# Belt-driven boring spindle unit

**Who needs it and why**
Builders of production boring machines need a complete spindle to bolt onto the machine's bridge. The machine feeds a casting over the turning tool, which sizes the bore. Operators need to correct size without taking the tool apart.

**Goals**
- Bring a cast bore to 82.6 mm, up to 180 mm deep, and chamfer its mouth by 1 mm a side, in one pass.
- Correct the finished diameter by at least 0.4 mm either way from the machine, and clear the bore on the return.
- Change worn edges in place, using the plant's stock insert, TCMT 16T308.

**Loads and duty**
- 7.5 kW at 200 rpm.
- 2,500 N sideways at the tool's end; 1,800 N of feed thrust.
- Tool mounting runs true within 0.005 mm.
- Flood coolant and iron chips at the front. No oil or air supply.

**Fits the machine**
- Pad 400 mm wide and 450 mm long, open below behind it. Spindle axis 146 mm above the pad. Six M20 bolts: two rows 324 mm apart, 146 mm pitch.
- Motor plate on top: four M12 screws at 218 x 292 mm, no higher than 320 mm above the pad.
- Four 5V belts at 17.5 mm pitch on a 356 mm pulley, pulling upward with 4,000 N. The motor can be lined up along the axis.
- Size actuator on the spindle's rear end: four M6 screws on a 60 mm circle. Its coupling takes an M18 x 1.5 male thread, with the shoulder 159 mm behind that end. It moves 15 mm and pushes or pulls 500 N.

**Business limits**
- 60 units a year.
- Factory cost up to EUR 9,000; patterns and tooling up to EUR 15,000 in all.
- Mass up to 300 kg, for the assembly hoist.

**Design reasoning**

## What the cut and the belts do to the spindle

At 200 rpm, 7.5 kW is 7,500 / 20.94 = 358 N m. I rate the unit at 400 N m, with 3,000 N sideways and 2,000 N of thrust at the tool's end, for some margin over the brief.

The pulley's radius is 178 mm and the axis is only 146 mm above the pad, so the pulley hangs 32 mm below the sole. It has to sit behind the bridge. That fixes the layout: tool in front, bearings in a block on the pad, pulley overhung at the rear.

The bar's end lies 492 mm ahead of the middle of the front bearings. The belts pull 158 mm behind the middle of the rear ones. With 273 mm between the two, the worst case has the cut pushing down while the belts pull up:

- front: (3,000 x 765 + 4,000 x 158) / 273 = 10.7 kN
- rear: 10.7 + 4.0 - 3.0 = 11.7 kN

With only 200 mm between them, the front load would be 13.5 kN. I therefore use most of the pad's length: the block is 397 mm long.

## Choices that set the layout

| Question | Chosen | Alternative, and why it loses |
|---|---|---|
| Block | Cored iron casting | Welded steel box: no pattern, but bearing rings and feet must be welded in and relieved on every unit |
| Pulley position | Overhung at the rear | Between the bearings: it would cut through the pad, and new belts would mean drawing the shaft |
| Shaft growth | Front pair located, rear pair floats | Both located: 20 K between shaft and block gives 273 x 11.5e-6 x 20 = 0.06 mm, three times the 0.02 mm clamping squeeze |
| Size correction | Edge on a bending neck | Edge on a slide: 0.01 mm of play becomes 0.02 mm on the bore |
| Tool | Separate bar on an adapter | Bar in one piece with the shaft: a damaged bar would scrap the spindle |

## Bearings that hold the nose and let the shaft grow

The front takes two 120 x 180 x 28 angular contact bearings, back to back and 60 mm apart. The gap resists tilting better than a touching pair. Inner and outer spacers are lapped together, equal within 0.002 mm, so the bearings' own ground offset sets the preload. The front cap squeezes the outer rings by 0.02 mm against a step in the block, and feed thrust ends in that step.

The rear pair, 100 x 150 x 24, is clamped only on the shaft. Its outer rings have at least 0.014 mm of play as made, so they slide with the shaft. The grease disc behind them has 6 mm of room before it meets the cap.

The bearings are greased at assembly, since there is no oil supply; how long they and their grease last under the loads above must be worked out before release. Discs on the nut spacers run 0.5 mm from their bores and keep the grease out of the cored room.

## Keeping coolant out at a standstill

A stepped gap alone would let coolant creep in when the spindle stops. The front therefore has several barriers:

- the 267 mm nose flange, which throws coolant off
- a drip groove round the cap
- a 1 mm stepped gap
- a gutter with a 6 mm drain at the bottom
- a lip seal facing the coolant

At the rear, a screwed-on shroud covers a second lip seal. O-rings in the cap spigots are squeezed by 0.7 mm of their 3 mm cord, or 23%.

## A stiff bar in an 82.6 mm bore

The bar is 77 mm thick, which leaves 2.8 mm a side for chips. Taken as plain, it bends 3,000 x 260³ / (3 x 210,000 x 1.73e6) = 0.05 mm at its end. A 60 mm bar would bend 2.7 times as far. Stress is low: beside the chamfer pocket a 62 mm circle of metal remains, so 3,000 x 216 / 23,400 = about 28 N/mm², or 84 if a corner triples it, against some 350 for hardened 42CrMo4 in reversed bending.

Two boring edges and one finishing edge stand 120 degrees apart. The boring edges cut 82.1 mm and leave 0.25 mm a side at nominal size. A fourth edge at the collar chamfers the mouth at the end of the feed. It lies about 210 mm behind the leading edges, so a 180 mm bore is cut right through first.

Three M12 screws from behind hold the bar's collar to the adapter, and a 60 mm shank centres it. A key takes the torque if the joint slips: 400 / 0.050 = 8,000 N, or 83 N/mm² on the 8 x 12 mm flat of its pocket wall.

## Moving the edge from the far end of the shaft

The actuator sits behind the pulley, so the shaft is hollow and a rod runs through it. The rod's cone, 1 in 40 a side, lifts a pin by 0.3 mm over 12 mm of stroke. The pin bends the finishing cartridge at a neck. The edge is 66 mm from the neck's middle and the pin 36 mm, so the edge moves 0.55 mm. Its cutting circle runs from about 82.05 to 83.15 mm, but the boring edges keep the bore from being smaller than 82.1 mm.

The neck is 5 mm thick and needs about 340 N at full lift. At a friction of 0.15 on both sides of the cone, the rod needs about 340 x (0.025 + 0.3) = 110 N. Neck stress is about 270 N/mm², an estimate still to be tested.

## Pieces, materials and how 60 a year are made

The tooling limit rules out dies and permanent moulds. Simple patterns for the two iron castings are meant to fit it, but aren't priced yet; everything else is cut from stock.

| Piece | Material | Process and what it asks |
|---|---|---|
| Housing | Cast iron GJL-300 | Sand cast with a core, stress relieved, machined; draft, fillets, both seats in one set-up |
| Pulley | Cast iron | Sand cast, turned; drafted spokes, grooves cut from solid |
| Shaft | 42CrMo4 | Turned, deep drilled, nitrided, ground; thread reliefs, round shoulder roots; 0.05 mm a side left on pilot and nose face for grinding in their own bearings |
| Caps, shroud | C45 | Turned; spigot and seal bore in one chucking; end of the front spigot ground to suit its block |
| Spacers | 42CrMo4 | Turned, hardened, ground; front pair lapped |
| Adapter, bar, rod | 42CrMo4 | Turned, drilled, milled where needed, hardened, ground |
| Drive key | 42CrMo4 | Milled; corners rounder than its pocket's |
| Cartridges | Tool steel H13 | Milled, hardened, seats finished by spark erosion |
| Push pin | Tool steel O1 | Turned, hardened, ground; crowned foot |
| Data plate | Aluminium 5052-H32 | Laser cut |

Bearings, locknuts, seals, O-rings, inserts, the pulley key and screws are bought. So is the slit taper bush, size E, which grips the 75 mm shaft and can be jacked off again.

## Order of assembly

1. Measure the front bearings stacked with their outer spacer, and the depth of the step in the block. Grind the front cap's spigot to the difference plus 0.02 mm.
2. Slide the sealed front cap onto the shaft from the rear, then the front bearings, spacers and locknut.
3. Put this group in from the front. Tighten the cap's screws through six holes in the nose flange.
4. Fit the grease disc, rear bearings, second disc, locknut, rear cap and shroud.
5. Fit key, pulley and bush.
6. Plug the nose's holes and cover the gap behind its flange against grit. Turn the shaft by its pulley and grind pilot and nose face until a gauge shows no more than 0.005 mm of runout on either.
7. On the bench, join adapter, drive key, rod, bar and push pin. Bolt the group to the nose and run the rod's nut on.
8. Fit the cartridges, then their inserts.

## Check against the brief

| Target | Verdict |
|---|---|
| 82.6 mm bore, 180 mm deep, 1 mm chamfer | Met: about 210 mm and 1.9 mm; finish to be tested |
| Correction of 0.4 mm either way | Reach met: about 0.5 mm down and 0.55 mm up; the 0.05 mm finishing cut left at 82.2 is to be tested |
| Clear on return | Met at 82.6, with 0.25 mm a side; at 82.2 only 0.05 mm is left, as much as the bar may bend, so the boring and finishing pockets must go slightly deeper; to be tested |
| Edges changed in place, stock insert | Met, all four: TCMT 16T308, screws reached through the chip room |
| 7.5 kW at 200 rpm | Met by the spindle, rated 400 N m or 8.4 kW; the cartridges at full torque are to be tested |
| 2,500 N side, 1,800 N thrust | Rated 3,000 and 2,000 N; bearing life to be worked out, bending in the cut to be tested |
| Runs true within 0.005 mm | Met by grinding the nose in its own bearings, step 6 of the assembly, where every unit is gauged. A pilot zone of 0.01 mm would allow twice the target; the zone is 0.003 mm, so the pilot runs out by 2 x 0.0015 = 0.003 mm and 0.002 mm is left for its roundness. The nose face has 2 x 0.0025 = 0.005 mm. This costs one more grinding set-up per unit. The bar's socket in the adapter has a 0.01 mm zone; if the buyer counts it as the mounting, it must be ground on the nose too |
| Coolant and chips | To be tested |
| No oil or air supply | Met: greased bearings and lip seals use neither |
| Pad, bolts and axis height | Met: 350 x 397 mm, six 22 mm slots at 324 x 146 mm, axis 146 mm up; with the block flush at the pad's front, the pulley clears the pad's end by 13 mm |
| Motor plate | Met: 283 mm high, four M12 at 218 x 292 mm |
| Belts and pulley | Met: four 5V grooves at 17.5 mm on 356 mm; the bearing loads include the 4,000 N |
| Actuator | Fits: four M6 on 60 mm, M18 x 1.5 with its shoulder 159 mm behind the shaft; 12 of 15 mm stroke; about 110 of 500 N, force to be tested |
| 300 kg | Met: 266 kg |
| Cost and tooling at 60 a year | Not costed; sand castings, stock material and the bought bush serve it, but pieces and patterns must still be priced against EUR 9,000 and 15,000 |

These weak spots stay open; the buyer must still be asked whether the last three suit the plant's upkeep:

- The shaft is cut from a bar of about 280 kg and ends near 50 kg. An open-die forging is the first saving to pursue.
- The bar's screws are reached only with the adapter off, so bars are changed on the bench.
- A new front seal means drawing the shaft.
- Each front cap's spigot is ground to suit its measured bearing stack and the measured depth of the step in its block. That depth may be 0.05 mm off, which would swallow the 0.02 mm squeeze; the ground spigot keeps to 0.005 mm either way. New front bearings therefore mean fitting the cap anew, and gauging the nose again.

design.py (build123d, millimetres) builds the pieces and their assembly, and ends with product, the parts list, where each made piece names the folder of its shop programs. Its other words: bodies: what moves as one, the first standing still; joins: how the copies of a body hold; joints: a tree, each at 0 in the pose drawn; stops: copies that meet at the end of a range; followers: pushed along until they touch; springs: their two ends; order: each copy with the way it comes from, and how far; show: about six seconds of the product at work; stands: false if it is held, hung or bolted down; mounted: what a wall, door or bench holds; flexes: a piece that bends as the hinge; part_of: the larger machine; carries: the load of its use; yearly: how many are made in a year; spec: the ratings, loads, sizes and flows of such a product; tolerances: datums, sizes and fits that matter, by piece. Part 1 of 2:

FILE: design.py
"""Belt-driven block boring spindle. Its bar has two cutters that bore, one that the draw rod feeds out to finish, and one that chamfers."""
from collections import namedtuple
from math import cos, degrees, hypot, radians, sin, sqrt, tan

from build123d import *


# Housing: x across, y from the front face to the rear, z up from the sole
LENGTH, WIDTH, HEIGHT, CENTRE = 397, 280, 283, 146
EDGE_R, EDGE_DROP = 14, 9  # cast radius of the top edges, and what facing the top leaves of it
FOOT_WIDTH, FOOT_H, FOOT_SLOPE, FOOT_FILLET = 350, 66, 3, 6
BOLT_SPAN, BOLT_PITCH, SLOT_W, FLUTE_D = 324, 146, 22, 64  # six M20 hold-down bolts
SPOT_D, SPOT_Z = 48, 63
TOP_SPAN, TOP_PITCH = 218, 292
SIDE_WALL, TOP_WALL, SOLE_WALL, END_WALL, CORE_R, CAST_FILLET = 24, 31, 26, 34, 20, 5
FRONT_BOSS_D, FRONT_BOSS_L, REAR_BOSS_D, REAR_BOSS_L = 250, 142, 188, 87  # round the bearing seats
PLATE_L, PLATE_H, PLATE_T, PLATE_R, PLATE_SCREWS, PLATE_HOLE = 88, 38, 1, 4, 78, 3.4
PLATE_Y, PLATE_Z, PLATE_SINK = 125, 152, 3

# Tapped holes: thread, its depth, depth of the drill
CORE = {3: 2.5, 4: 3.3, 6: 5, 8: 6.8, 10: 8.5, 12: 10.2, 16: 14}
TOP_TAP = (12, 20, 24)  # depths
CAP_TAP = (10, 21, 26)
PLATE_TAP = (3, 7, 9)
NOSE_TAP = (16, 24, 31)
END_TAP = (6, 10, 13)  # stops short of the keyseat
HUB_TAP = (12, 28, 34)
KEY_TAP = (12, 21, 27)
COLLAR_TAP = (12, 21, 27)
EYE_TAP = (8, 14, 18)  # for a lifting eye
MOUNT_TAP = (6, 9.5, 12)  # stops short of the rod's bore

# Bearings, and what goes with them: bore, outside, width
FRONT_BORE, FRONT_OD, FRONT_W = 120, 180, 28  # 7024, a pair back to back
REAR_BORE, REAR_OD, REAR_W = 100, 150, 24  # 7020, a pair back to back that floats in the housing
FRONT_SEAL, REAR_SEAL = (140, 165, 12), (90, 120, 12)  # DIN 3760
FRONT_LEAD_D, REAR_LEAD_D, LEAD_ANGLE = 133, 85.5, 20  # DIN 3760 lead-ins for their lips
FRONT_NUT, REAR_NUT = (FRONT_BORE, 155, 30), (REAR_BORE, 130, 26)
ABUTMENT_D, SPACER_WALL, SPACER_PLAY = 168, 7, 0.06
SPACER_L, FRONT_RING_L, REAR_RING_L = 60, 15, 12
GREASE_ROOM, BAFFLE_GAP = 3, 0.5  # discs on the nut spacers shut the bearings off from the cored room
FLOAT_PLAY = 0.014  # the least play of the rear outer rings: their seat is G6
SPIGOT_PLAY, PILOT_PLAY = 0.04, 0.01
SEAT_FIT = 0.01  # the inner rings (k5) are tight by so much
NIP = 0.02  # the front cap's spigot is ground to suit, and squeezes the outer rings by so much
SEAL_FIT, LIP_FIT = 0.3, 0.6  # a seal's case and lip are tight by so much

# Caps and shroud
CAP_D, FRONT_CAP_T, REAR_CAP_T = 264, 29, 33
DRIP_D, DRIP_FROM, DRIP_TO = 248, 15, 22
SPIGOT_L, CAP_CIRCLE, CAP_HOLE, CAP_CBORE, CAP_GRIP = 12, 215, 11, 18, 18
CORD, GLAND_DEPTH, GLAND_W, GLAND_FROM = 3, 2.3, 4, 3  # O-ring and its groove
GAP, MAZE_DEPTH, FRONT_MAZE_D, REAR_MAZE_D = 1, 7, 170, 120  # stepped gaps before the seals
NUT_ROOM_D, SEAL_WALL, LEAD_IN = 138, 4, 1.5
GUTTER_D, GUTTER_LIP, DRAIN_D = 186, 5, 6  # catches coolant before the front seal, and drains at the bottom
SHROUD_D, SHROUD_T = 175, 7
SHROUD_BORE, SPANNER_CIRCLE, SPANNER_D, SPANNER_DEPTH = 80, 102, 8, 6  # screwed on with a pin spanner

# Shaft and tool
NOSE_D, NOSE_T, NOSE_CIRCLE = 267, 42, 235
PILOT_D, PILOT_L, ACCESS_D, BODY_D = 140, 12, 18, 112
PUSH_D, PUSH_CIRCLE = 4, 127  # pins through these holes push the front bearings off by their inner rings
SEAT_D, SHAFT_BORE, END_CIRCLE = 75, 46, 60
KEY_W, KEY_H, KEY_L, KEY_IN_SHAFT, KEY_IN_HUB = 20, 12, 63, 7.5, 4.9  # DIN 6885 A
ADAPTER_T, ADAPTER_L, BOSS_D, BOSS_FILLET = 37, 90, 136, 15
ADAPTER_HOLE, ADAPTER_CBORE, ADAPTER_GRIP = 17.5, 25, 20.5
EYE_Z, EYE_ANGLE = 25, 104  # tapped hole in the rim
SHANK_D, SHANK_L = 60, 50
COLLAR_CIRCLE, COLLAR_HOLE, COLLAR_CBORE, COLLAR_GRIP = 94, 13.5, 20, 62  # three screws hold the bar from behind
COLLAR_T, BAR_D, BAR_L, ROOT_FILLET, RECESS_D, RECESS_DEPTH = 44, 77, 260, 3, 30, 2
SIDE_FLAT, NOTCH_FLOOR, NOTCH_WALL = 47.5, 42, -29
DOG_W, DOG_H, DOG_OUT, DOG_R, DOG_AT = 24, 20, 25, 4, (-12, 50)  # drive key in the collar's slot
DOG_IN, DOG_HOLE, DOG_PLAY = 8, 13.5, 0.1

# Cutters: x outward, y in the cutting direction from the rake face, z along the bar
CUT_D, BORING_ANGLES, FINISH_ANGLE, CHAMFER_ANGLE = 82.6, (30, 150), 270, -30
FINISH_STOCK = 0.25  # a side, left by the boring cartridges as they lie on their floors
FINISH_CLEAR, FINISH_LAG = 0.1, 1  # at rest the finishing insert lies so far inside and behind theirs
CHAMFER_REACH, CHAMFER_BACK, CHAMFER_AT = 2, 11, 35  # its insert's corner beyond the bore, the metal behind it, its place
POCKET_FLOOR, POCKET_TOP, POCKET_R, AXIAL_GAP = 23.8, 21, 5.5, 8
GASH_FLOOR, GASH_ANGLE, GASH_L, GASH_R = 24.5, 15, 28, 10
CART_T, CART_UNDER, CART_OVER, CART_BEVEL, CART_SLOPE = 15, 12, 6, 2.5, 30
MOUNT_Y, MOUNT_HOLE, MOUNT_CBORE, MOUNT_GRIP = -1, 7, 11, 8.5
RADIAL_D, RADIAL_L, AXIAL_AT, AXIAL_HEAD = 4, 12, (CART_T / 2, -2), 2.8
AXIAL_TAP = (4, 6, 8)
NECK_AT, NECK_L, NECK_T, NECK_R = -66, 28, 5, 4  # the finishing cartridge bends here
NECK_PRELOAD = 0.04  # its radial screw is turned so far onto the push pin
INSERT_IC, INSERT_T, INSERT_R, INSERT_RELIEF, INSERT_HOLE = 9.525, 3.97, 0.8, 7, 4.4  # TCMT 16T308
INSERT_LEAD, INSERT_HEAD, CORNER_RELIEF = 0.6, 5.5, 3
INSERT_THREAD, INSERT_SCREW_L, INSERT_SINK = 4, 9, 2.2
INSERT_PROUD = 0.6  # the seat's walls end so far below the spare cutting edges
SCREW_PULL, SCREW_LIFT = 0.1, 0.18  # the screw stands off centre, so its cone draws the insert into the walls

# Pulley with four 5V grooves, on a QD bush of size E
PULLEY_D, PULLEY_W, RIM_ID, RIM_AHEAD, CAST_DRAFT = 356, 76.2, 308, 24, 3
GROOVES, GROOVE_PITCH, GROOVE_W, GROOVE_DEPTH, GROOVE_ANGLE = 4, 17.5, 15.2, 15, 40
SPOKES, SPOKE_W, SPOKE_T, SPOKE_R, WINDOW_ID, WINDOW_OD, WINDOW_R = 6, 46, 22, 7, 190, 280, 8
HUB_D, HUB_AHEAD, HUB_L, HUB_GAP, WEB_FILLET = 164, 25, 42, 4, 3
BUSH_D, BUSH_T, BUSH_L, BUSH_CONE, BUSH_TAPER, BUSH_CIRCLE, BUSH_SLIT = 152.4, 22, 70, 97.38, 1 / 16, 127, 1.5

# Draw rod: the machine's actuator, on the shaft's end, pushes it forward, and its cone lifts the finishing cartridge by a pin
ROD_D, ROD_THREAD_L, ROD_PITCH, ROD_STEP_D, ROD_STEP_L, ROD_TAIL_D, ROD_TAIL_L = 24, 42, 1.5, 21, 15, 18, 22
STROKE, STOP_D, STOP_L = 12, 29, 6  # its collar runs between the adapter and the bar's shank
GUIDE_D, GUIDE_L, GUIDE_PLAY = 25, 50, 0.1  # in the adapter
ROD_BORE, STEM_D, LAND_L, SLIDE_PLAY = 16, 15, 30, 0.04  # in the bar
CONE_L, CONE_SLOPE, CONE_PAST = 20, 1 / 40, 4  # drawn back, its tip lies so far past the pin's middle
PIN_D, PIN_L, PIN_CROWN, PIN_EDGE = 8, 16, 60, 0.4
VENT_D, VENT_L, PORT_D = 5.5, 65, 3  # vent the bar's blind bore past the greased cone and land

# Stations along the axis, forward from the housing's front face
NOSE_BACK = FRONT_CAP_T + GAP
NOSE_FACE = NOSE_BACK + NOSE_T
BOSS_FACE = NOSE_FACE + ADAPTER_L
FRONT_SET = -SPIGOT_L
FRONT_STEP = FRONT_SET - 2 * FRONT_W - SPACER_L
FRONT_NUT_AT = FRONT_STEP - FRONT_RING_L
REAR_SET = -319
REAR_NUT_AT = REAR_SET - 2 * REAR_W - REAR_RING_L
SHROUD_AT = -LENGTH - REAR_CAP_T + MAZE_DEPTH - GAP
WEB_AT, SHAFT_END = -487, -542
KEY_AT = -493
BUSH_AT = WEB_AT + HUB_AHEAD - HUB_L - HUB_GAP
SOCKET_FLOOR = ADAPTER_L - SHANK_L - STROKE - STOP_L
ROD_AT, ROD_NUT_AT, ROD_END = NOSE_FACE + SOCKET_FLOOR, -675, -723
TURNED = -6
SOLE = PULLEY_D / 2 - CENTRE  # the pulley hangs below the sole, past the machine's bridge


def outline(*corners):
    """(radius, z) points from (diameter, z) corners; a third number chamfers that corner."""
    spots, points = [Vector(c[0] / 2, c[1]) for c in corners], []
    for k, (corner, spot) in enumerate(zip(corners, spots)):
        if len(corner) == 2:
            points.append(spot)
        else:
            points += [spot + (spots[j % len(spots)] - spot).normalized() * corner[2] for j in (k - 1, k + 1)]
    return [(round(p.X, 4), round(p.Y, 4)) for p in points]


def section(points, fillets=()):
    """Half section to revolve about z; fillets are (radius, z, size)."""
    with BuildSketch(Plane.XZ) as sketch:
        Polygon(*points, align=None)
        for r, z, size in fillets:
            fillet(sketch.vertices().sort_by_distance((r, z))[0], size)
    return sketch.sketch


def circle_of(diameter, count, start=0):
    return [tuple(Vector(diameter / 2, 0).rotate(Axis.Z, start + k * 360 / count))[:2] for k in range(count)]


def tap(thread, depth, drilled):
    """A blind tapped hole at the current locations: the thread, and the core drill below it."""
    Cylinder(thread / 2, depth, align=TOP, mode=Mode.SUBTRACT)
    Cylinder(CORE[thread] / 2, drilled, align=TOP, mode=Mode.SUBTRACT)


TOP = (Align.CENTER, Align.CENTER, Align.MAX)
BOTTOM = (Align.CENTER, Align.CENTER, Align.MIN)
AXIS = Plane((0, 0, CENTRE), x_dir=(1, 0, 0), z_dir=(0, -1, 0))
REAR_FACE = Plane((0, LENGTH, CENTRE), x_dir=(-1, 0, 0), z_dir=(0, 1, 0))
PLATE_SEAT = Plane((PLATE_SINK - WIDTH / 2, PLATE_Y, PLATE_Z), x_dir=(0, -1, 0), z_dir=(-1, 0, 0))
BOLTS = [(side * BOLT_SPAN / 2, LENGTH / 2 + k * BOLT_PITCH) for side in (-1, 1) for k in (-1, 0, 1)]
TOP_HOLES = [(i * TOP_SPAN / 2, (LENGTH + j * TOP_PITCH) / 2) for i in (-1, 1) for j in (-1, 1)]
PLATE_HOLES = [(side * PLATE_SCREWS / 2, 0) for side in (-1, 1)]
CAP_HOLES = circle_of(CAP_CIRCLE, 6)
ACCESS_HOLES = circle_of(CAP_CIRCLE, 6, -TURNED)
NOSE_HOLES = circle_of(NOSE_CIRCLE, 6, 30)
CAP_JACKS = circle_of(CAP_CIRCLE, 2, 30)
PUSH_HOLES, SPANNER_HOLES = circle_of(PUSH_CIRCLE, 3), circle_of(SPANNER_CIRCLE, 2)
COLLAR_HOLES = circle_of(COLLAR_CIRCLE, 3, 20)
END_HOLES = circle_of(END_CIRCLE, 4)
BUSH_BOLTS, JACK_HOLES = circle_of(BUSH_CIRCLE, 3, 60), circle_of(BUSH_CIRCLE, 3)


def housing_block(stock=0):
    """The outside of the casting, with stock on its ends, sole and feet."""
    wall, toe = WIDTH / 2, FOOT_WIDTH / 2 + stock
    rise = tan(radians(FOOT_SLOPE))
    with BuildPart() as block:
        with BuildSketch(Plane.XZ.offset(stock)) as body:
            with Locations((0, FOOT_H / 2)):
                Rectangle(WIDTH, HEIGHT - EDGE_DROP + EDGE_R - FOOT_H / 2, align=(Align.CENTER, Align.MIN))
            fillet(body.vertices().group_by(Axis.Y)[-1], EDGE_R)
        extrude(amount=-LENGTH - 2 * stock)
        with Locations(*BOLTS):
            Cylinder(FLUTE_D / 2, 2 * HEIGHT, align=BOTTOM, mode=Mode.SUBTRACT)
        with BuildSketch(Plane.XZ.offset(stock)):
            edge = FOOT_H - stock * rise
            Polygon((-toe, -stock), (toe, -stock), (toe, edge), (0, edge + toe * rise), (-toe, edge), align=None)
        extrude(amount=-LENGTH - 2 * stock)
        roots = [e for e in block.edges() if abs(e.center().X) < wall + 1 and FOOT_H < e.center().Z < FOOT_H + 5]
        fillet(roots, FOOT_FILLET)
    return block.part


def housing_chamber():
    """The cored room round the two bearing bosses."""
    with BuildPart() as room:
        with BuildSketch(Plane.XZ.offset(-END_WALL)):
            with Locations((0, SOLE_WALL)):
                RectangleRounded(WIDTH - 2 * SIDE_WALL, HEIGHT - TOP_WALL - SOLE_WALL, CORE_R, align=(Align.CENTER, Align.MIN))
        extrude(amount=2 * END_WALL - LENGTH)
        for end, d, length in ((AXIS, FRONT_BOSS_D, FRONT_BOSS_L), (REAR_FACE, REAR_BOSS_D, REAR_BOSS_L)):
            with Locations(end):
                Cylinder(d / 2, length, align=TOP, mode=Mode.SUBTRACT)
        corners = [e for e in room.edges() if e.geom_type == GeomType.LINE and abs(e.length - FRONT_BOSS_L + END_WALL) < 0.1]
        fillet(corners, CAST_FILLET)
        fillet([e for f in room.faces().filter_by(Plane.XZ) for e in f.edges() if e.center().Y != FRONT_BOSS_L], CAST_FILLET - 1)
    return room.part


def make_housing():
    block, chamber = housing_block(), housing_chamber()
    with BuildPart() as housing:
        add(block)
        split(bisect_by=Plane.XY.offset(HEIGHT), keep=Keep.BOTTOM)
        add(chamber, mode=Mode.SUBTRACT)
        with Locations(AXIS):
            CounterSinkHole(FRONT_OD / 2, FRONT_OD / 2 + LEAD_IN, -FRONT_STEP - NIP, 90)
            Cylinder(ABUTMENT_D / 2, LENGTH / 2, align=TOP, mode=Mode.SUBTRACT)
        with Locations(REAR_FACE):
            CounterSinkHole((REAR_OD + FLOAT_PLAY) / 2, REAR_OD / 2 + LEAD_IN, LENGTH / 2, 90)
        with Locations(AXIS, REAR_FACE), Locations(*CAP_HOLES):
            tap(*CAP_TAP)
        with Locations((0, 0, HEIGHT)), Locations(*TOP_HOLES):
            tap(*TOP_TAP)
        with Locations((0, 0, SPOT_Z)), Locations(*BOLTS):
            Cylinder(SPOT_D / 2, FOOT_H, align=BOTTOM, mode=Mode.SUBTRACT)
        with BuildSketch():
            for x, y in BOLTS:
                SlotCenterPoint((2 * x, y), (x, y), SLOT_W)
        extrude(amount=SPOT_Z, mode=Mode.SUBTRACT)
        with BuildSketch(PLATE_SEAT):
            RectangleRounded(PLATE_L + 2 * GAP, PLATE_H + 2 * GAP, PLATE_R + GAP)
        extrude(amount=PLATE_SINK, mode=Mode.SUBTRACT)
        with Locations(PLATE_SEAT), Locations(*PLATE_HOLES):
            tap(*PLATE_TAP)
    return housing.part


def make_data_plate():
    with BuildPart() as plate:
        with BuildSketch():
            RectangleRounded(PLATE_L, PLATE_H, PLATE_R)
            with Locations(*PLATE_HOLES):
                Circle(PLATE_HOLE / 2, mode=Mode.SUBTRACT)
        extrude(amount=PLATE_T)
    return plate.part


# Threads M120 x 2 and M100 x 2 for the nuts, M80 x 2 for the shroud: diameter, from, to; each ends in a relief
NUT_PITCH, RELIEF_W, RELIEF_DEPTH, ROOT_R = 2, 5, 1.7, 0.5
SHROUD_L, REAR_SHOULDER = MAZE_DEPTH + SHROUD_T, REAR_SET + REAR_RING_L
NUT_THREADS = [(d, at - 1, at - width - 1) for (d, _, width), at in ((FRONT_NUT, FRONT_NUT_AT), (REAR_NUT, REAR_NUT_AT))]
NUT_THREADS.append((SHROUD_BORE, SHROUD_AT - RELIEF_W, SHROUD_AT - SHROUD_L - 2))


def nut_seat(d, start, end):
    root = d - 2 * RELIEF_DEPTH
    return [(root, start + RELIEF_W), (root, start), (d, start, 1), (d, end, 1.3)]


def lip_lead(land, small, end):
    return [(land, end + (land - small) / 2 / tan(radians(LEAD_ANGLE))), (small, end)]


def shaft_outside(stock=0):
    """From the nose to the rear end; stock is left on the diameters and faces that are ground."""
    more = 2 * stock
    front, rear, shroud = (nut_seat(*sizes) for sizes in NUT_THREADS)
    return outline(
        (SHAFT_BORE, NOSE_FACE + stock), (NOSE_D, NOSE_FACE + stock, 0.5), (NOSE_D, NOSE_BACK, 0.5),
        (FRONT_MAZE_D, NOSE_BACK), (FRONT_MAZE_D, NOSE_BACK - MAZE_DEPTH, 0.5),
        (FRONT_SEAL[0] + more, NOSE_BACK - MAZE_DEPTH), *lip_lead(FRONT_SEAL[0] + more, FRONT_LEAD_D + more, FRONT_SET - stock),
        (FRONT_BORE + SEAT_FIT + more, FRONT_SET - stock), (FRONT_BORE + SEAT_FIT + more, front[0][1], 0.5), *front,
        (BODY_D, front[-1][1]), (BODY_D, REAR_SHOULDER - stock, 0.5),
        (REAR_BORE + SEAT_FIT + more, REAR_SHOULDER - stock), (REAR_BORE + SEAT_FIT + more, rear[0][1], 0.5), *rear,
        (REAR_SEAL[0] + more, rear[-1][1]), *lip_lead(REAR_SEAL[0] + more, REAR_LEAD_D + more, SHROUD_AT), *shroud,
        (SEAT_D + more, shroud[-1][1]), (SEAT_D + more, SHAFT_END, 1), (SHAFT_BORE, SHAFT_END))[1:-1]


def shaft_inside(stock=0):
    pilot, floor = PILOT_D - 2 * stock, NOSE_FACE - PILOT_L - 2
    return outline((NOSE_D, NOSE_FACE + stock), (pilot, NOSE_FACE + stock, 1 + 2 * stock), (pilot, floor, 1 - stock), (SHAFT_BORE, floor))[1:]


def shoulder_roots(points):
    """The square inside corners of an outside that runs toward -z, as fillets."""
    return [(*b, ROOT_R) for a, b, c in zip(points, points[1:], points[2:])
            if (a[1] == b[1] and a[0] > b[0] == c[0]) or (b[1] == c[1] and c[0] > b[0] == a[0])]


def make_shaft():
    outside = shaft_outside()
    with BuildPart() as shaft:
        revolve(section(outside + [(SHAFT_BORE / 2, SHAFT_END)] + shaft_inside()[::-1], shoulder_roots(outside)), Axis.Z)
        with Locations((0, 0, NOSE_FACE)):
            with Locations(*NOSE_HOLES):
                tap(*NOSE_TAP)
            with Locations(*ACCESS_HOLES):  # for the front cap's screws
                Hole(ACCESS_D / 2, NOSE_T)
            with Locations(*PUSH_HOLES):
                Hole(PUSH_D / 2, NOSE_FACE - FRONT_SET)
        with Locations(Location((0, 0, SHAFT_END), (180, 0, 0))), Locations(*END_HOLES):
            tap(*END_TAP)
        with BuildPart(mode=Mode.SUBTRACT) as keyseat:
            with BuildSketch(Plane.XZ.offset(SEAT_D / 2 - KEY_IN_SHAFT)):
                with Locations((0, KEY_AT)):
                    SlotOverall(KEY_L, KEY_W, rotation=90)
            extrude(amount=KEY_H)
            fillet(keyseat.edges().group_by(Axis.Y)[-1], ROOT_R)
    return shaft.part


def cap_outline(seat, room, seal, maze, neck, floor, thick, rim=(), gutter=()):
    """A cap's half section: z = 0 lies on the housing, and the spigot points to -z."""
    spigot, gland, seal_floor = seat - SPIGOT_PLAY, seat - 2 * GLAND_DEPTH, floor - SEAL_WALL
    return outline(
        (room, -SPIGOT_L, 0.5), (spigot, -SPIGOT_L, 1), (spigot, -GLAND_FROM - GLAND_W), (gland, -GLAND_FROM - GLAND_W),
        (gland, -GLAND_FROM), (spigot, -GLAND_FROM), (spigot, 0), (CAP_D, 0, 0.5), *rim, (CAP_D, thick, 1),
        (maze + 2 * GAP, thick, 0.5), *(gutter or [(maze + 2 * GAP, floor)]), (neck, floor), (neck, seal_floor), (seal[1], seal_floor),
        (seal[1], seal_floor - seal[2], 1), (room, seal_floor - seal[2]))


FRONT_FLOOR, REAR_FLOOR, GUTTER_TO = DRIP_FROM, REAR_CAP_T - MAZE_DEPTH, FRONT_CAP_T - GUTTER_LIP
FRONT_CAP = (FRONT_OD, ABUTMENT_D, FRONT_SEAL, FRONT_MAZE_D, FRONT_SEAL[1] - 5, FRONT_FLOOR, FRONT_CAP_T)
REAR_CAP = (REAR_OD, NUT_ROOM_D, REAR_SEAL, REAR_MAZE_D, REAR_SEAL[0] + 2 * GAP, REAR_FLOOR, REAR_CAP_T)
DRIP_GROOVE = [(CAP_D, DRIP_FROM), (DRIP_D, DRIP_FROM), (DRIP_D, DRIP_TO), (CAP_D, DRIP_TO)]
GUTTER = [(FRONT_MAZE_D + 2 * GAP, GUTTER_TO), (GUTTER_D, GUTTER_TO), (GUTTER_D, FRONT_FLOOR)]
DRAIN_AT, DRAIN_L = (0, -DRIP_D / 2, (DRIP_FROM + DRIP_TO) / 2), (DRIP_D - GUTTER_D) / 2 + 1


def cap(sizes, *grooves):
    thick = sizes[-1]
    with BuildPart() as part:
        revolve(section(cap_outline(*sizes, *grooves)), Axis.Z)
        with Locations((0, 0, thick)), Locations(*CAP_HOLES):
            CounterBoreHole(CAP_HOLE / 2, CAP_CBORE / 2, thick - CAP_GRIP, thick)
    return part.part


def make_front_cap():
    blank = cap(FRONT_CAP, DRIP_GROOVE, GUTTER)
    with BuildPart() as part:
        add(blank)
        with Locations(Location(DRAIN_AT, (90, 0, 0))):
            Hole(DRAIN_D / 2, DRAIN_L)
    return part.part


def make_rear_cap():
    blank = cap(REAR_CAP)
    with BuildPart() as part:
        add(blank)
        with Locations((0, 0, REAR_CAP_T)), Locations(*CAP_JACKS):  # tapped: two of its own screws jack it off
            CounterBoreHole(CAP_TAP[0] / 2, CAP_CBORE / 2, REAR_CAP_T - CAP_GRIP, REAR_CAP_T)
    return part.part


def make_shroud():
    with BuildPart() as shroud:
        revolve(section(outline((SHROUD_BORE, 0, 0.5), (REAR_MAZE_D, 0, 0.5), (REAR_MAZE_D, MAZE_DEPTH), (SHROUD_D, MAZE_DEPTH, 0.5),
                                (SHROUD_D, SHROUD_L, 0.5), (SHROUD_BORE, SHROUD_L, 0.5))), Axis.Z)
        with Locations((0, 0, SHROUD_L)), Locations(*SPANNER_HOLES):
            Hole(SPANNER_D / 2, SPANNER_DEPTH)
    return shroud.part


# Spacers: bore, outside, length, and the disc of a nut spacer
# The inner and outer spacer are ground and lapped as a pair: equal within 0.002, at the length that makes up the two bearings' width
INNER_SPACER = (FRONT_BORE + SPACER_PLAY, FRONT_BORE + 2 * SPACER_WALL, SPACER_L)
OUTER_SPACER = (ABUTMENT_D, FRONT_OD - SPACER_PLAY, SPACER_L)
FRONT_RING = (*INNER_SPACER[:2], FRONT_RING_L, ABUTMENT_D - 2 * BAFFLE_GAP)
REAR_RING = (REAR_BORE + SPACER_PLAY, REAR_BORE + 2 * SPACER_WALL, REAR_RING_L, REAR_OD - 2 * BAFFLE_GAP)
SPACER_EDGE = 0.5


def ring(bore, outside, length, edge=SPACER_EDGE):
    with BuildPart() as part:
        Cylinder(outside / 2, length, align=BOTTOM)
        Hole(bore / 2)
        chamfer(part.edges().filter_by(GeomType.CIRCLE), edge)
    return part.part


def make_inner_spacer():
    return ring(*INNER_SPACER)


def make_outer_spacer():
    return ring(*OUTER_SPACER)


def nut_spacer(bore, hub, length, disc):
    edge, step = SPACER_EDGE, length - GREASE_ROOM
    with BuildPart() as spacer:
        revolve(section(outline((bore, 0, edge), (disc, 0, edge), (disc, step, edge), (hub, step), (hub, length, edge), (bore, length, edge)),
                        [(hub / 2, step, ROOT_R)]), Axis.Z)
    return spacer.part


def make_front_nut_spacer():
    return nut_spacer(*FRONT_RING)


def make_rear_nut_spacer():
    return nut_spacer(*REAR_RING)


SOCKET_RELIEF_D, SOCKET_RELIEF_W = SHANK_D + 1, 4


def make_adapter():
    pilot = PILOT_D - PILOT_PLAY
    with BuildPart() as adapter:
        revolve(section(outline(
            (GUIDE_D, -PILOT_L), (pilot, -PILOT_L, 1), (pilot, 0), (NOSE_D, 0, 0.5), (NOSE_D, ADAPTER_T, 1), (BOSS_D, ADAPTER_T),
            (BOSS_D, ADAPTER_L, 0.5), (SHANK_D, ADAPTER_L, 1), (SHANK_D, SOCKET_FLOOR + SOCKET_RELIEF_W),
            (SOCKET_RELIEF_D, SOCKET_FLOOR + SOCKET_RELIEF_W), (SOCKET_RELIEF_D, SOCKET_FLOOR), (GUIDE_D, SOCKET_FLOOR)),
            [(BOSS_D / 2, ADAPTER_T, BOSS_FILLET)]), Axis.Z)
        with Locations((0, 0, ADAPTER_T)), Locations(*NOSE_HOLES):
            CounterBoreHole(ADAPTER_HOLE / 2, ADAPTER_CBORE / 2, ADAPTER_T - ADAPTER_GRIP, ADAPTER_T)
        with BuildSketch(Plane.XY.offset(ADAPTER_L)):
            with Locations(DOG_AT):
                RectangleRounded(DOG_W + DOG_PLAY, DOG_H + DOG_PLAY, DOG_R - 0.5)
        extrude(amount=-DOG_IN, mode=Mode.SUBTRACT)
        with Locations((*DOG_AT, ADAPTER_L - DOG_IN)):
            tap(*KEY_TAP)
        with Locations(Location((0, 0, -PILOT_L), (180, 0, 0))), Locations(*[(x, -y) for x, y in COLLAR_HOLES]):
            CounterBoreHole(COLLAR_HOLE / 2, COLLAR_CBORE / 2, PILOT_L + ADAPTER_L - COLLAR_GRIP, PILOT_L + ADAPTER_L)
        with Locations(Rot(Z=EYE_ANGLE) * Location((NOSE_D / 2, 0, EYE_Z), (0, 90, 0))):
            tap(*EYE_TAP)
    return adapter.part


def make_drive_key():
    with BuildPart() as key:
        with BuildSketch():
            RectangleRounded(DOG_W, DOG_H, DOG_R)
            Circle(DOG_HOLE / 2, mode=Mode.SUBTRACT)
        extrude(amount=DOG_IN + DOG_OUT)
    return key.part


# Each insert's seat lies on the rake face, with x toward the corner between its two walls
INSERT_CORNER = INSERT_R + sqrt(3) * (INSERT_IC / 2 - INSERT_R)
SLOPE = radians(CART_SLOPE)
BORING_SEAT = Plane((CUT_D / 2 - FINISH_STOCK - POCKET_FLOOR - INSERT_CORNER, 0, INSERT_LEAD - INSERT_IC / 2), x_dir=(0, 0, -1), z_dir=(0, 1, 0))
CHAMFER_SEAT = Plane((CUT_D / 2 + CHAMFER_REACH - POCKET_FLOOR - INSERT_CORNER, 0, CHAMFER_BACK + INSERT_IC / 2),
                     x_dir=(-cos(SLOPE), 0, -sin(SLOPE)), z_dir=(0, 1, 0))
CHAMFER_RAMP = CHAMFER_SEAT.origin.Z + (INSERT_IC / 2 - INSERT_LEAD - (CART_T - CHAMFER_SEAT.origin.X) * cos(SLOPE)) / sin(SLOPE)

# Cartridges, with z from the end of the head: the tail; how high the head stands out, the foot of its ramp and the ends of
# its lowered top; the mounting screw; y and z of the radial screw; the end with the axial screw; the seat
Layout = namedtuple("Layout", "tail high ramp head mount radial axial seat")
BORING = Layout(-69, 16.5, -17, (-17, 0), -53, (-5.5, -20), -69, BORING_SEAT)
FINISHING = Layout(-104, 16.5, -17, (-17, 0), -88, (0, -30), -104, BORING_SEAT)
CHAMFERING = Layout(80, 18.5, CHAMFER_RAMP, (9.5, 35), 64, (-5.5, 40), 0, CHAMFER_SEAT)

# Cutters on the bar: angle, the pocket's floor, the end of the head, and the cartridge
FINISH_FLOOR, FINISH_AT = POCKET_FLOOR - FINISH_CLEAR, BAR_L - FINISH_LAG
CUTTERS = [*[(angle, POCKET_FLOOR, BAR_L, BORING) for angle in BORING_ANGLES],
           (FINISH_ANGLE, FINISH_FLOOR, FINISH_AT, FINISHING), (CHAMFER_ANGLE, POCKET_FLOOR, CHAMFER_AT, CHAMFERING)]
PIN_AT = FINISH_AT + FINISHING.radial[1]
BORE_END = PIN_AT + CONE_PAST + STROKE + 1


def pocket_ends(at, cartridge):
    """The axial screw bears on the rear wall, and takes the feed force."""
    return at + cartridge.axial - AXIAL_GAP, at + max(cartridge.tail, POCKET_R) + POCKET_R + 1


def bar_outside(stock=0):
    shank = SHANK_D - PILOT_PLAY + 2 * stock
    return outline((0, -SHANK_L), (shank, -SHANK_L, 1.5 + stock), (shank, -stock), (BOSS_D, -stock, 0.5 + stock), (BOSS_D, COLLAR_T, 0.5),
                   (BAR_D, COLLAR_T), (BAR_D, BAR_L, 0.5), (RECESS_D, BAR_L))


BAR_CENTRE = outline((RECESS_D, BAR_L), (RECESS_D - 2 * RECESS_DEPTH, BAR_L - RECESS_DEPTH), (8.5, BAR_L - RECESS_DEPTH),
                     (4, BAR_L - RECESS_DEPTH - 3.9), (4, BAR_L - RECESS_DEPTH - 5), (0, BAR_L - RECESS_DEPTH - 5))
SLOT_FLOOR = DOG_AT[1] - DOG_H / 2 - 0.5


def facing(angle, distance):
    """A plane beside the axis that looks outward: its x runs in the cutting direction, its y forward."""
    return Plane.YZ.rotated((0, 0, angle)).offset(distance)


def make_boring_bar():
    low = (Align.MIN, Align.MIN)
    with BuildPart() as bar:
        revolve(section(bar_outside() + BAR_CENTRE[1:], [(BAR_D / 2, COLLAR_T, ROOT_FILLET)]), Axis.Z)
        with Locations(Rot(X=180)), Locations(*[(x, -y) for x, y in COLLAR_HOLES]):
            tap(*COLLAR_TAP)
        with Locations(Location((0, 0, -SHANK_L), (180, 0, 0))):
            CounterSinkHole(ROD_BORE / 2, ROD_BORE / 2 + LEAD_IN, SHANK_L + BORE_END, 90)
        with Locations(facing(FINISH_ANGLE, 0)), Locations((0, PIN_AT)):
            Cylinder(PIN_D / 2, BAR_D / 2, align=BOTTOM, mode=Mode.SUBTRACT)
        with Locations((DOG_AT[0], SLOT_FLOOR, 0)):
            Box(DOG_W + DOG_PLAY, BOSS_D, BAR_L, align=(Align.CENTER, Align.MIN, Align.MIN), mode=Mode.SUBTRACT)
        split(bisect_by=facing(180, SIDE_FLAT), keep=Keep.BOTTOM)
        with BuildSketch(facing(CHAMFER_ANGLE, NOTCH_FLOOR)):  # chip room for the chamfering insert
            with Locations((NOTCH_WALL, 0)):
                Rectangle(BOSS_D, BAR_L, align=low)
        extrude(amount=BOSS_D, mode=Mode.SUBTRACT)
        for angle, floor, at, cartridge in CUTTERS:
            start, end = pocket_ends(at, cartridge)
            with BuildSketch(facing(angle, floor)):
                with Locations((-CART_UNDER, start)):
                    RectangleRounded(CART_UNDER + POCKET_TOP, end - start, POCKET_R, align=low)
            extrude(amount=BAR_D, mode=Mode.SUBTRACT)
            with Locations(facing(angle, floor)), Locations((MOUNT_Y, at + cartridge.mount)):
                tap(*MOUNT_TAP)
        for angle in (*BORING_ANGLES, FINISH_ANGLE):  # chip gashes
            with BuildSketch(Plane.XZ.rotated((0, 0, angle + GASH_ANGLE)).offset(GASH_R / 2)):
                with Locations((GASH_FLOOR, BAR_L - GASH_L)):
                    RectangleRounded(BAR_D, 2 * GASH_L, GASH_R, align=low)
            extrude(amount=-BAR_D, mode=Mode.SUBTRACT)
    return bar.part


MOUTH_W, MOUTH_R = 3 * INSERT_IC, 2  # ahead of its screw the insert has no walls


def cartridge_body(tail, high, ramp, head, mount, radial, axial, seat):
    """x from the pocket's floor, y from the rake face. The head stands out to carry the insert's corner."""
    brow = ramp * (1 - (high - CART_T) / tan(SLOPE) / abs(ramp))
    with BuildPart() as cartridge:
        with BuildSketch(Plane.XZ.offset(CART_UNDER)):
            Polygon((0, 0), (high, 0), (high, brow), (CART_T, ramp), (CART_T, tail), (0, tail), align=None)
        extrude(amount=CART_UNDER + CART_OVER, dir=(0, 1, 0))
        split(bisect_by=Plane((CART_T - CART_BEVEL, -CART_UNDER, 0), z_dir=(cos(SLOPE), -sin(SLOPE), 0)), keep=Keep.BOTTOM)
        with Locations((0, -INSERT_PROUD, head[0])):
            Box(high, CART_OVER + INSERT_PROUD, head[1] - head[0], align=Align.MIN, mode=Mode.SUBTRACT)
        with BuildSketch(seat):
            RegularPolygon(INSERT_IC, 3)
        extrude(amount=-INSERT_T, taper=INSERT_RELIEF, mode=Mode.SUBTRACT)
        with BuildSketch(seat.offset(CART_OVER)):
            RectangleRounded(MOUTH_W, MOUTH_W, MOUTH_R, align=(Align.MAX, Align.CENTER))
            with Locations((INSERT_IC - CORNER_RELIEF / 2, 0)):
                Circle(CORNER_RELIEF / 2)
        extrude(amount=-CART_OVER - INSERT_T, mode=Mode.SUBTRACT)
        with Locations(seat), Locations((SCREW_PULL, 0)):
            Hole(INSERT_THREAD / 2, CART_UNDER)
        with Locations(Location((CART_T, MOUNT_Y, mount), (0, 90, 0))):
            CounterBoreHole(MOUNT_HOLE / 2, MOUNT_CBORE / 2, CART_T - MOUNT_GRIP, CART_T)
        with Locations(Location((CART_T, *radial), (0, 90, 0))):
            Hole(RADIAL_D / 2, CART_T)
        with Locations(Location((*AXIAL_AT, axial), (180, 0, 0))):
            tap(*AXIAL_TAP)
    return cartridge.part


def make_cartridge():
    """The insert's front edge is square to the bar, and its outer corner cuts."""
    return cartridge_body(*BORING)


def make_finishing_cartridge():
    """Its tail is clamped, and its neck springs the head back onto the push pin."""
    body = cartridge_body(*FINISHING)
    with BuildPart() as cartridge:
        add(body)
        with BuildSketch(Plane.XZ):
            with Locations((0, NECK_AT)):
                RectangleRounded(2 * (CART_T - NECK_T), NECK_L, NECK_R)
        extrude(amount=CART_UNDER, both=True, mode=Mode.SUBTRACT)
    return cartridge.part


def make_chamfer_cartridge():
    """Its head points to the rear, and the insert's side edge lies across the bore's rim at 30 degrees."""
    return cartridge_body(*CHAMFERING)


RIM_BEHIND, HUB_BEHIND = RIM_AHEAD - PULLEY_W, HUB_AHEAD - HUB_L
HUB_CONE = BUSH_CONE - HUB_GAP * BUSH_TAPER
HUB_BORE = outline((HUB_D, HUB_BEHIND), (HUB_CONE, HUB_BEHIND), (HUB_CONE - HUB_L * BUSH_TAPER, HUB_AHEAD), (HUB_D, HUB_AHEAD))[1:-1]


def pulley_rim():
    """The turned outside with its V grooves, from rear to front."""
    root, corners = GROOVE_W / 2 - GROOVE_DEPTH * tan(radians(GROOVE_ANGLE / 2)), []
    for k in range(GROOVES):
        z, floor = RIM_AHEAD - PULLEY_W / 2 + (k - (GROOVES - 1) / 2) * GROOVE_PITCH, PULLEY_D - 2 * GROOVE_DEPTH
        corners += [(PULLEY_D, z - GROOVE_W / 2), (floor, z - root), (floor, z + root), (PULLEY_D, z + GROOVE_W / 2)]
    return outline((RIM_ID, RIM_BEHIND), (PULLEY_D, RIM_BEHIND, 0.5), *corners, (PULLEY_D, RIM_AHEAD, 0.5), (RIM_ID, RIM_AHEAD))[1:-1]


def pulley_wheel(rim, bore):
    """Hub, spokes and rim between the given outside and bore; z = 0 is the parting, in the middle of the spokes."""
    lean, web = tan(radians(CAST_DRAFT)), SPOKE_T / 2
    root = RIM_ID / 2 - (-RIM_BEHIND - web) * lean
    rim_inside = lambda z: (root + (abs(z) - web) * lean, z)
    hub_outside = lambda z: (HUB_D / 2 - (abs(z) - web) * lean, z)
    side = lambda rim_z, s, hub_z: [rim_inside(rim_z), rim_inside(s * web), hub_outside(s * web), hub_outside(hub_z)]
    points = [*rim, *side(rim[-1][1], 1, bore[-1][1]), *bore[::-1], *side(rim[0][1], -1, bore[0][1])[::-1]]
    with BuildSketch() as window:
        Circle(WINDOW_OD / 2)
        Circle(WINDOW_ID / 2, mode=Mode.SUBTRACT)
        with PolarLocations(0, SPOKES // 2, 90, 180):
            Rectangle(PULLEY_D, SPOKE_W, mode=Mode.SUBTRACT)
        fillet(window.vertices(), WINDOW_R)
    with BuildPart() as wheel:
        revolve(section(points, [(r, s * web, WEB_FILLET) for r in (root, HUB_D / 2) for s in (-1, 1)]), Axis.Z)
        extrude(window.sketch, web, both=True, taper=-CAST_DRAFT, mode=Mode.SUBTRACT)
        flats = [f for f in wheel.faces().filter_by(Plane.XY) if abs(abs(f.center().Z) - web) < 0.01]
        fillet([e for f in flats for w in f.inner_wires().sort_by(SortBy.LENGTH)[:SPOKES] for e in w.edges()], SPOKE_R)
    return wheel.part


def make_pulley():
    wheel = pulley_wheel(pulley_rim(), HUB_BORE)
    with BuildPart() as pulley:
        add(wheel)
        with Locations(Location((0, 0, HUB_BEHIND), (180, 0, 0))), Locations(*BUSH_BOLTS):
            tap(*HUB_TAP)
    return pulley.part


ROD_L = ROD_AT - ROD_END
ROD_STEP, ROD_TAIL = ROD_TAIL_L + ROD_STEP_L - ROD_L, ROD_TAIL_L - ROD_L
ROD_NECK_D, ROD_NECK_L = ROD_TAIL_D - 2.3, 3
ROD_TIP, LAND_D = BOSS_FACE + PIN_AT + CONE_PAST - ROD_AT, ROD_BORE - SLIDE_PLAY
LAND_END = ROD_TIP - CONE_L - LAND_L
PORT_AT = (STEM_D / 2, 0, ROD_TIP - VENT_L + PORT_D)
# Diameter, pitch, from, to: the nut's thread, and the tail for the actuator
ROD_THREADS = [(ROD_D, ROD_PITCH, ROD_STEP, ROD_STEP + ROD_THREAD_L), (ROD_TAIL_D, ROD_PITCH, -ROD_L, ROD_TAIL - ROD_NECK_L)]
# The pin's crowned foot lies on the cone
PIN_FOOT = LAND_D / 2 - (CONE_L - CONE_PAST) * CONE_SLOPE + PIN_CROWN * (hypot(1, CONE_SLOPE) - 1)
PIN_R = (PIN_D - SLIDE_PLAY) / 2


def rod_outside(stock=0):
    """From the cone to the tail; z = 0 is the back of the collar, and stock is left on the cone and its land."""
    land, guide = LAND_D + 2 * stock, GUIDE_D - GUIDE_PLAY
    return outline(
        (0, ROD_TIP), (land - 2 * CONE_L * CONE_SLOPE, ROD_TIP, 1), (land, ROD_TIP - CONE_L), (land, LAND_END), (STEM_D, LAND_END - 2),
        (STEM_D, STOP_L), (STOP_D, STOP_L, 0.5), (STOP_D, 0, 0.5), (guide, 0), (guide, -GUIDE_L), (ROD_D, -GUIDE_L - 2),
        (ROD_D, ROD_STEP, 1), (ROD_STEP_D, ROD_STEP), (ROD_STEP_D, ROD_TAIL, 0.5),
        (ROD_NECK_D, ROD_TAIL), (ROD_NECK_D, ROD_TAIL - ROD_NECK_L), (ROD_TAIL_D, ROD_TAIL - ROD_NECK_L, 1), (ROD_TAIL_D, -ROD_L, 1), (0, -ROD_L))


ROD_ROOTS = [(STEM_D / 2, STOP_L, ROOT_R)]


def make_draw_rod():
    with BuildPart() as rod:
        revolve(section(rod_outside(), ROD_ROOTS), Axis.Z)
        with Locations((0, 0, ROD_TIP)):
            Hole(VENT_D / 2, VENT_L)
        with Locations(Location(PORT_AT, (0, 90, 0))):
            Hole(PORT_D / 2, STEM_D / 2)
    return rod.part


def make_push_pin():
    with BuildPart() as pin:
        Cylinder(PIN_R, PIN_L, align=BOTTOM)
        chamfer(pin.edges().filter_by(GeomType.CIRCLE), PIN_EDGE)
        with Locations(Location((0, 0, PIN_CROWN))):
            Sphere(PIN_CROWN, mode=Mode.INTERSECT)
    return pin.part


# Bought parts
def bearing_ring(bore, outside, width, outer):
    wall = (outside - bore) / 2
    blank = ring(outside - 0.6 * wall, outside, width, 1) if outer else ring(bore, bore + 0.6 * wall, width, 1)
    with BuildPart() as part:
        add(blank)
        with Locations((0, 0, width / 2)):
            Torus((bore + outside) / 4, 0.3 * wall + (0 if outer else 0.03), mode=Mode.ADD if outer else Mode.SUBTRACT)
    return part.part


def make_seal(bore, outside, width):
    case, lip = outside + SEAL_FIT, bore - LIP_FIT
    with BuildPart() as seal:
        revolve(section(outline((case, 0, 0.5), (case, width, 0.5), (bore + 4, width), (lip, 3), (lip, 2), (bore + 8, 1),
                                (bore + 9, width - 2), (outside - 5, width - 2), (outside - 5, 0))), Axis.Z)
    return seal.part


def make_locknut(bore, outside, width):
    blank = ring(bore, outside, width, 1)
    with BuildPart() as nut:
        add(blank)
        with PolarLocations(outside / 2, 4):
            Box(10, 12, width, align=BOTTOM, mode=Mode.SUBTRACT)
    return nut.part


def make_o_ring(seat):
    with BuildPart() as o_ring:
        Torus((seat - 5 + CORD) / 2, CORD / 2)
    return o_ring.part


def make_bush():
    barrel = BUSH_L - BUSH_T
    with BuildPart() as bush:
        revolve(section(outline((SEAT_D, -BUSH_T, 0.5), (BUSH_D, -BUSH_T, 0.5), (BUSH_D, 0, 0.5), (BUSH_CONE, 0),
                                (BUSH_CONE - barrel * BUSH_TAPER, barrel), (SEAT_D, barrel, 0.5))), Axis.Z)
        with Locations(*BUSH_BOLTS):
            Hole(13.5 / 2)
        with Locations(*JACK_HOLES):
            Hole(HUB_TAP[0] / 2)
        with Locations(Location((0, -BUSH_D / 2, -BUSH_T / 2), (90, 0, 0))):  # for the set screw over the key
            Hole(10 / 2, BUSH_D / 2)
        Box(BUSH_SLIT, BUSH_D, 2 * BUSH_L, align=(Align.CENTER, Align.MIN, Align.CENTER), mode=Mode.SUBTRACT)
        Box(KEY_W, SEAT_D / 2 + KEY_IN_HUB, 2 * BUSH_L, align=(Align.CENTER, Align.MAX, Align.CENTER), mode=Mode.SUBTRACT)
    return bush.part


def make_pulley_key():
    with BuildPart() as key:
        with BuildSketch():
            SlotOverall(KEY_L, KEY_W, rotation=90)
        extrude(amount=KEY_H)
        chamfer(key.edges().filter_by(Plane.XY), 0.6)
    return key.part


def screw_cone(d):
    """A corner on the 60 degree cone that the insert and its screw share."""
    return d, (d - INSERT_HOLE) * sqrt(3) / 2 - INSERT_SINK

def make_insert():
    mouth = INSERT_HEAD + 3 * SCREW_PULL
    with BuildPart() as insert:
        with BuildSketch() as top:
            RegularPolygon(INSERT_IC, 3)
            fillet(top.vertices(), INSERT_R)
        extrude(amount=-INSERT_T, taper=INSERT_RELIEF)
        revolve(section(outline((0, 0), (mouth, 0), screw_cone(mouth), screw_cone(INSERT_HOLE), (INSERT_HOLE, -INSERT_T), (0, -INSERT_T))),
                Axis.Z, mode=Mode.SUBTRACT)
    return insert.part


def make_insert_screw():
    with BuildPart() as screw:
        revolve(section(outline((0, -SCREW_LIFT), (INSERT_HEAD, -SCREW_LIFT), screw_cone(INSERT_HEAD), screw_cone(INSERT_THREAD),
                                (INSERT_THREAD, -INSERT_SCREW_L, 0.4), (0, -INSERT_SCREW_L))), Axis.Z)
        with BuildSketch():
            RegularPolygon(1.6, 6)
        extrude(amount=-2, mode=Mode.SUBTRACT)
    return screw.part


def make_socket_screw(d, length, head, key, height=None):
    height = height or d
    with BuildPart() as screw:
        revolve(section(outline((0, height), (head, height, height / 10), (head, 0), (d, 0), (d, -length, d / 20), (0, -length))), Axis.Z)
        with BuildSketch(Plane.XY.offset(height)):
            RegularPolygon(key / 2, 6, major_radius=False)
        extrude(amount=-0.55 * height, mode=Mode.SUBTRACT)
    return screw.part


def make_set_screw(d, length, key):
    with BuildPart() as screw:
        revolve(section(outline((0, 0), (d, 0), (d, -length, 0.12 * d), (0, -length))), Axis.Z)
        with BuildSketch():
            RegularPolygon(key / 2, 6, major_radius=False)
        extrude(amount=-0.6 * d, mode=Mode.SUBTRACT)
    return screw.part


def hexagon(flats, height):
    with BuildPart() as part:
        with BuildSketch():
            RegularPolygon(flats / 2, 6, major_radius=False)
        extrude(amount=height)
        revolve(section(outline((0, 0), (1.16 * flats, 0, 0.08 * flats), (1.16 * flats, height, 0.08 * flats), (0, height))), Axis.Z, mode=Mode.INTERSECT)
    return part.part


def make_bolt(d, length, flats, height):
    head = hexagon(flats, height)
    with BuildPart() as bolt:
        add(head)
        Cylinder(d / 2, length, align=TOP)
    return bolt.part


def make_nut(d, flats, height):
    blank = hexagon(flats, height)
    with BuildPart() as nut:
        add(blank)
        Hole(d / 2)
    return nut.part


if __name__ == "__main__":
    base = Pos(Z=SOLE)
    fixed, rear, plate = (base * face.location for face in (AXIS, REAR_FACE, PLATE_SEAT))
    rotor = fixed * Rot(Z=TURNED)
    back = Rot(X=180)
    tool = rotor * Pos(Z=BOSS_FACE)
    bush = rotor * Pos(Z=BUSH_AT)
    front_bearings = [Pos(Z=FRONT_SET - FRONT_W), Pos(Z=FRONT_STEP)]
    rear_bearings = [Pos(Z=REAR_SET - k * REAR_W) for k in (1, 2)]
    front_inner, front_outer = (bearing_ring(FRONT_BORE, FRONT_OD, FRONT_W, outer) for outer in (False, True))
    rear_inner, rear_outer = (bearing_ring(REAR_BORE, REAR_OD, REAR_W, outer) for outer in (False, True))
    gland = Pos(Z=-GLAND_FROM - GLAND_W / 2)
    cap_screw, adapter_screw, bar_screw = make_socket_screw(10, 35, 16, 8), make_socket_screw(16, 40, 24, 14), make_socket_screw(12, 80, 18, 10)
    plate_screw, bush_bolt = make_socket_screw(3, 6, 5.7, 2, 1.65), make_bolt(12, 50, 18, 7.5)
    cartridge, insert, insert_screw = make_cartridge(), make_insert(), make_insert_screw()
    mount_screw, radial_screw, axial_screw = make_socket_screw(6, 16, 10, 5), make_set_screw(RADIAL_D, RADIAL_L, 2), make_bolt(4, 10, 7, AXIAL_HEAD)
    rear_nut_spacer = make_rear_nut_spacer()
    cutters = [(tool * Rot(Z=angle) * Pos(floor, 0, at), layout) for angle, floor, at, layout in CUTTERS]
    inserts = [at * layout.seat.location for at, layout in cutters]
    radial_tips = [PIN_FOOT + PIN_L - NECK_PRELOAD - FINISH_FLOOR if layout is FINISHING else 0 for _, layout in cutters]

    assembly = Compound(children=[
        base * make_housing(),  # Housing-1
        plate * make_data_plate(),  # Data plate-1
        *[plate * Pos(*at, PLATE_T) * plate_screw for at in PLATE_HOLES],  # Plate screw
        fixed * make_front_cap(),  # Front cap-1
        rear * make_rear_cap(),  # Rear cap-1
        *[end * Pos(*at, CAP_GRIP) * cap_screw for end in (fixed, rear) for at in CAP_HOLES],  # Cap screw
        fixed * Pos(Z=FRONT_FLOOR - SEAL_WALL) * back * make_seal(*FRONT_SEAL),  # Front seal-1
        rear * Pos(Z=REAR_FLOOR - SEAL_WALL - REAR_SEAL[2]) * make_seal(*REAR_SEAL),  # Rear seal-1
        fixed * gland * make_o_ring(FRONT_OD),  # Front O-ring-1
        rear * gland * make_o_ring(REAR_OD),  # Rear O-ring-1
        *[fixed * at * front_outer for at in front_bearings],  # Front bearing outer ring
        *[rotor * at * front_inner for at in front_bearings],  # Front bearing inner ring
        *[fixed * at * rear_outer for at in rear_bearings],  # Rear bearing outer ring
        *[rotor * at * rear_inner for at in rear_bearings],  # Rear bearing inner ring
        fixed * Pos(Z=FRONT_STEP + FRONT_W) * make_outer_spacer(),  # Outer spacer-1
        rotor * Pos(Z=FRONT_STEP + FRONT_W) * make_inner_spacer(),  # Inner spacer-1
        rotor * make_shaft(),  # Shaft-1
        rotor * Pos(Z=FRONT_NUT_AT) * make_front_nut_spacer(),  # Front nut spacer-1
        rotor * Pos(Z=FRONT_NUT_AT) * back * make_locknut(*FRONT_NUT),  # Front locknut-1
        rotor * Pos(Z=REAR_NUT_AT) * rear_nut_spacer,  # Rear nut spacer-1
        rotor * Pos(Z=REAR_SHOULDER) * back * rear_nut_spacer,  # Rear nut spacer-2
        rotor * Pos(Z=REAR_NUT_AT) * back * make_locknut(*REAR_NUT),  # Rear locknut-1
        rotor * Pos(Z=SHROUD_AT) * back * make_shroud(),  # Shroud-1
        rotor * Pos(0, KEY_IN_SHAFT - SEAT_D / 2, KEY_AT) * Rot(X=90) * make_pulley_key(),  # Pulley key-1
        rotor * Pos(Z=WEB_AT) * make_pulley(),  # Pulley-1
        bush * make_bush(),  # Taper bush-1
        *[bush * Pos(*at, -BUSH_T) * back * bush_bolt for at in BUSH_BOLTS],  # Bush bolt
        bush * Location((0, KEY_IN_SHAFT - SEAT_D / 2 - KEY_H - 30, -BUSH_T / 2), (90, 0, 0)) * make_set_screw(10, 30, 5),  # Bush set screw-1
        rotor * Pos(Z=NOSE_FACE) * make_adapter(),  # Adapter-1
        *[rotor * Pos(*at, NOSE_FACE + ADAPTER_GRIP) * adapter_screw for at in NOSE_HOLES],  # Adapter screw
        tool * Pos(*DOG_AT, -DOG_IN) * make_drive_key(),  # Drive key-1
        tool * Pos(*DOG_AT, DOG_OUT) * make_socket_screw(12, 50, 18, 10),  # Key screw-1
        tool * make_boring_bar(),  # Boring bar-1
        *[tool * Pos(*at, -COLLAR_GRIP) * back * bar_screw for at in COLLAR_HOLES],  # Bar screw
        *[at * cartridge for at, _ in cutters[:2]],  # Cartridge
        cutters[2][0] * make_finishing_cartridge(),  # Finishing cartridge-1
        cutters[3][0] * make_chamfer_cartridge(),  # Chamfer cartridge-1
        *[at * insert for at in inserts],  # Insert
        *[at * Pos(SCREW_PULL, 0, SCREW_LIFT) * insert_screw for at in inserts],  # Insert screw
        *[at * Location((MOUNT_GRIP, MOUNT_Y, layout.mount), (0, 90, 0)) * mount_screw for at, layout in cutters],  # Mounting screw
        *[at * Location((RADIAL_L + tip, *layout.radial), (0, 90, 0)) * radial_screw for (at, layout), tip in zip(cutters, radial_tips)],  # Radial screw
        *[at * Pos(*AXIAL_AT, layout.axial - AXIAL_GAP + AXIAL_HEAD) * back * axial_screw for at, layout in cutters],  # Axial screw
        tool * facing(FINISH_ANGLE, PIN_FOOT).location * Pos(Y=PIN_AT) * make_push_pin(),  # Push pin-1
        rotor * Pos(Z=ROD_AT) * make_draw_rod(),  # Draw rod-1
        rotor * Pos(Z=ROD_NUT_AT) * Rot(Z=30) * make_nut(ROD_D, 36, 12),  # Rod nut-1
    ])


def copies(name, count):
    return [f"{name}-{k + 1}" for k in range(count)]


def made(folder, material, finish, *threads):
    return {"folder": folder, "material": material, "finish": finish, "threads": list(threads)}
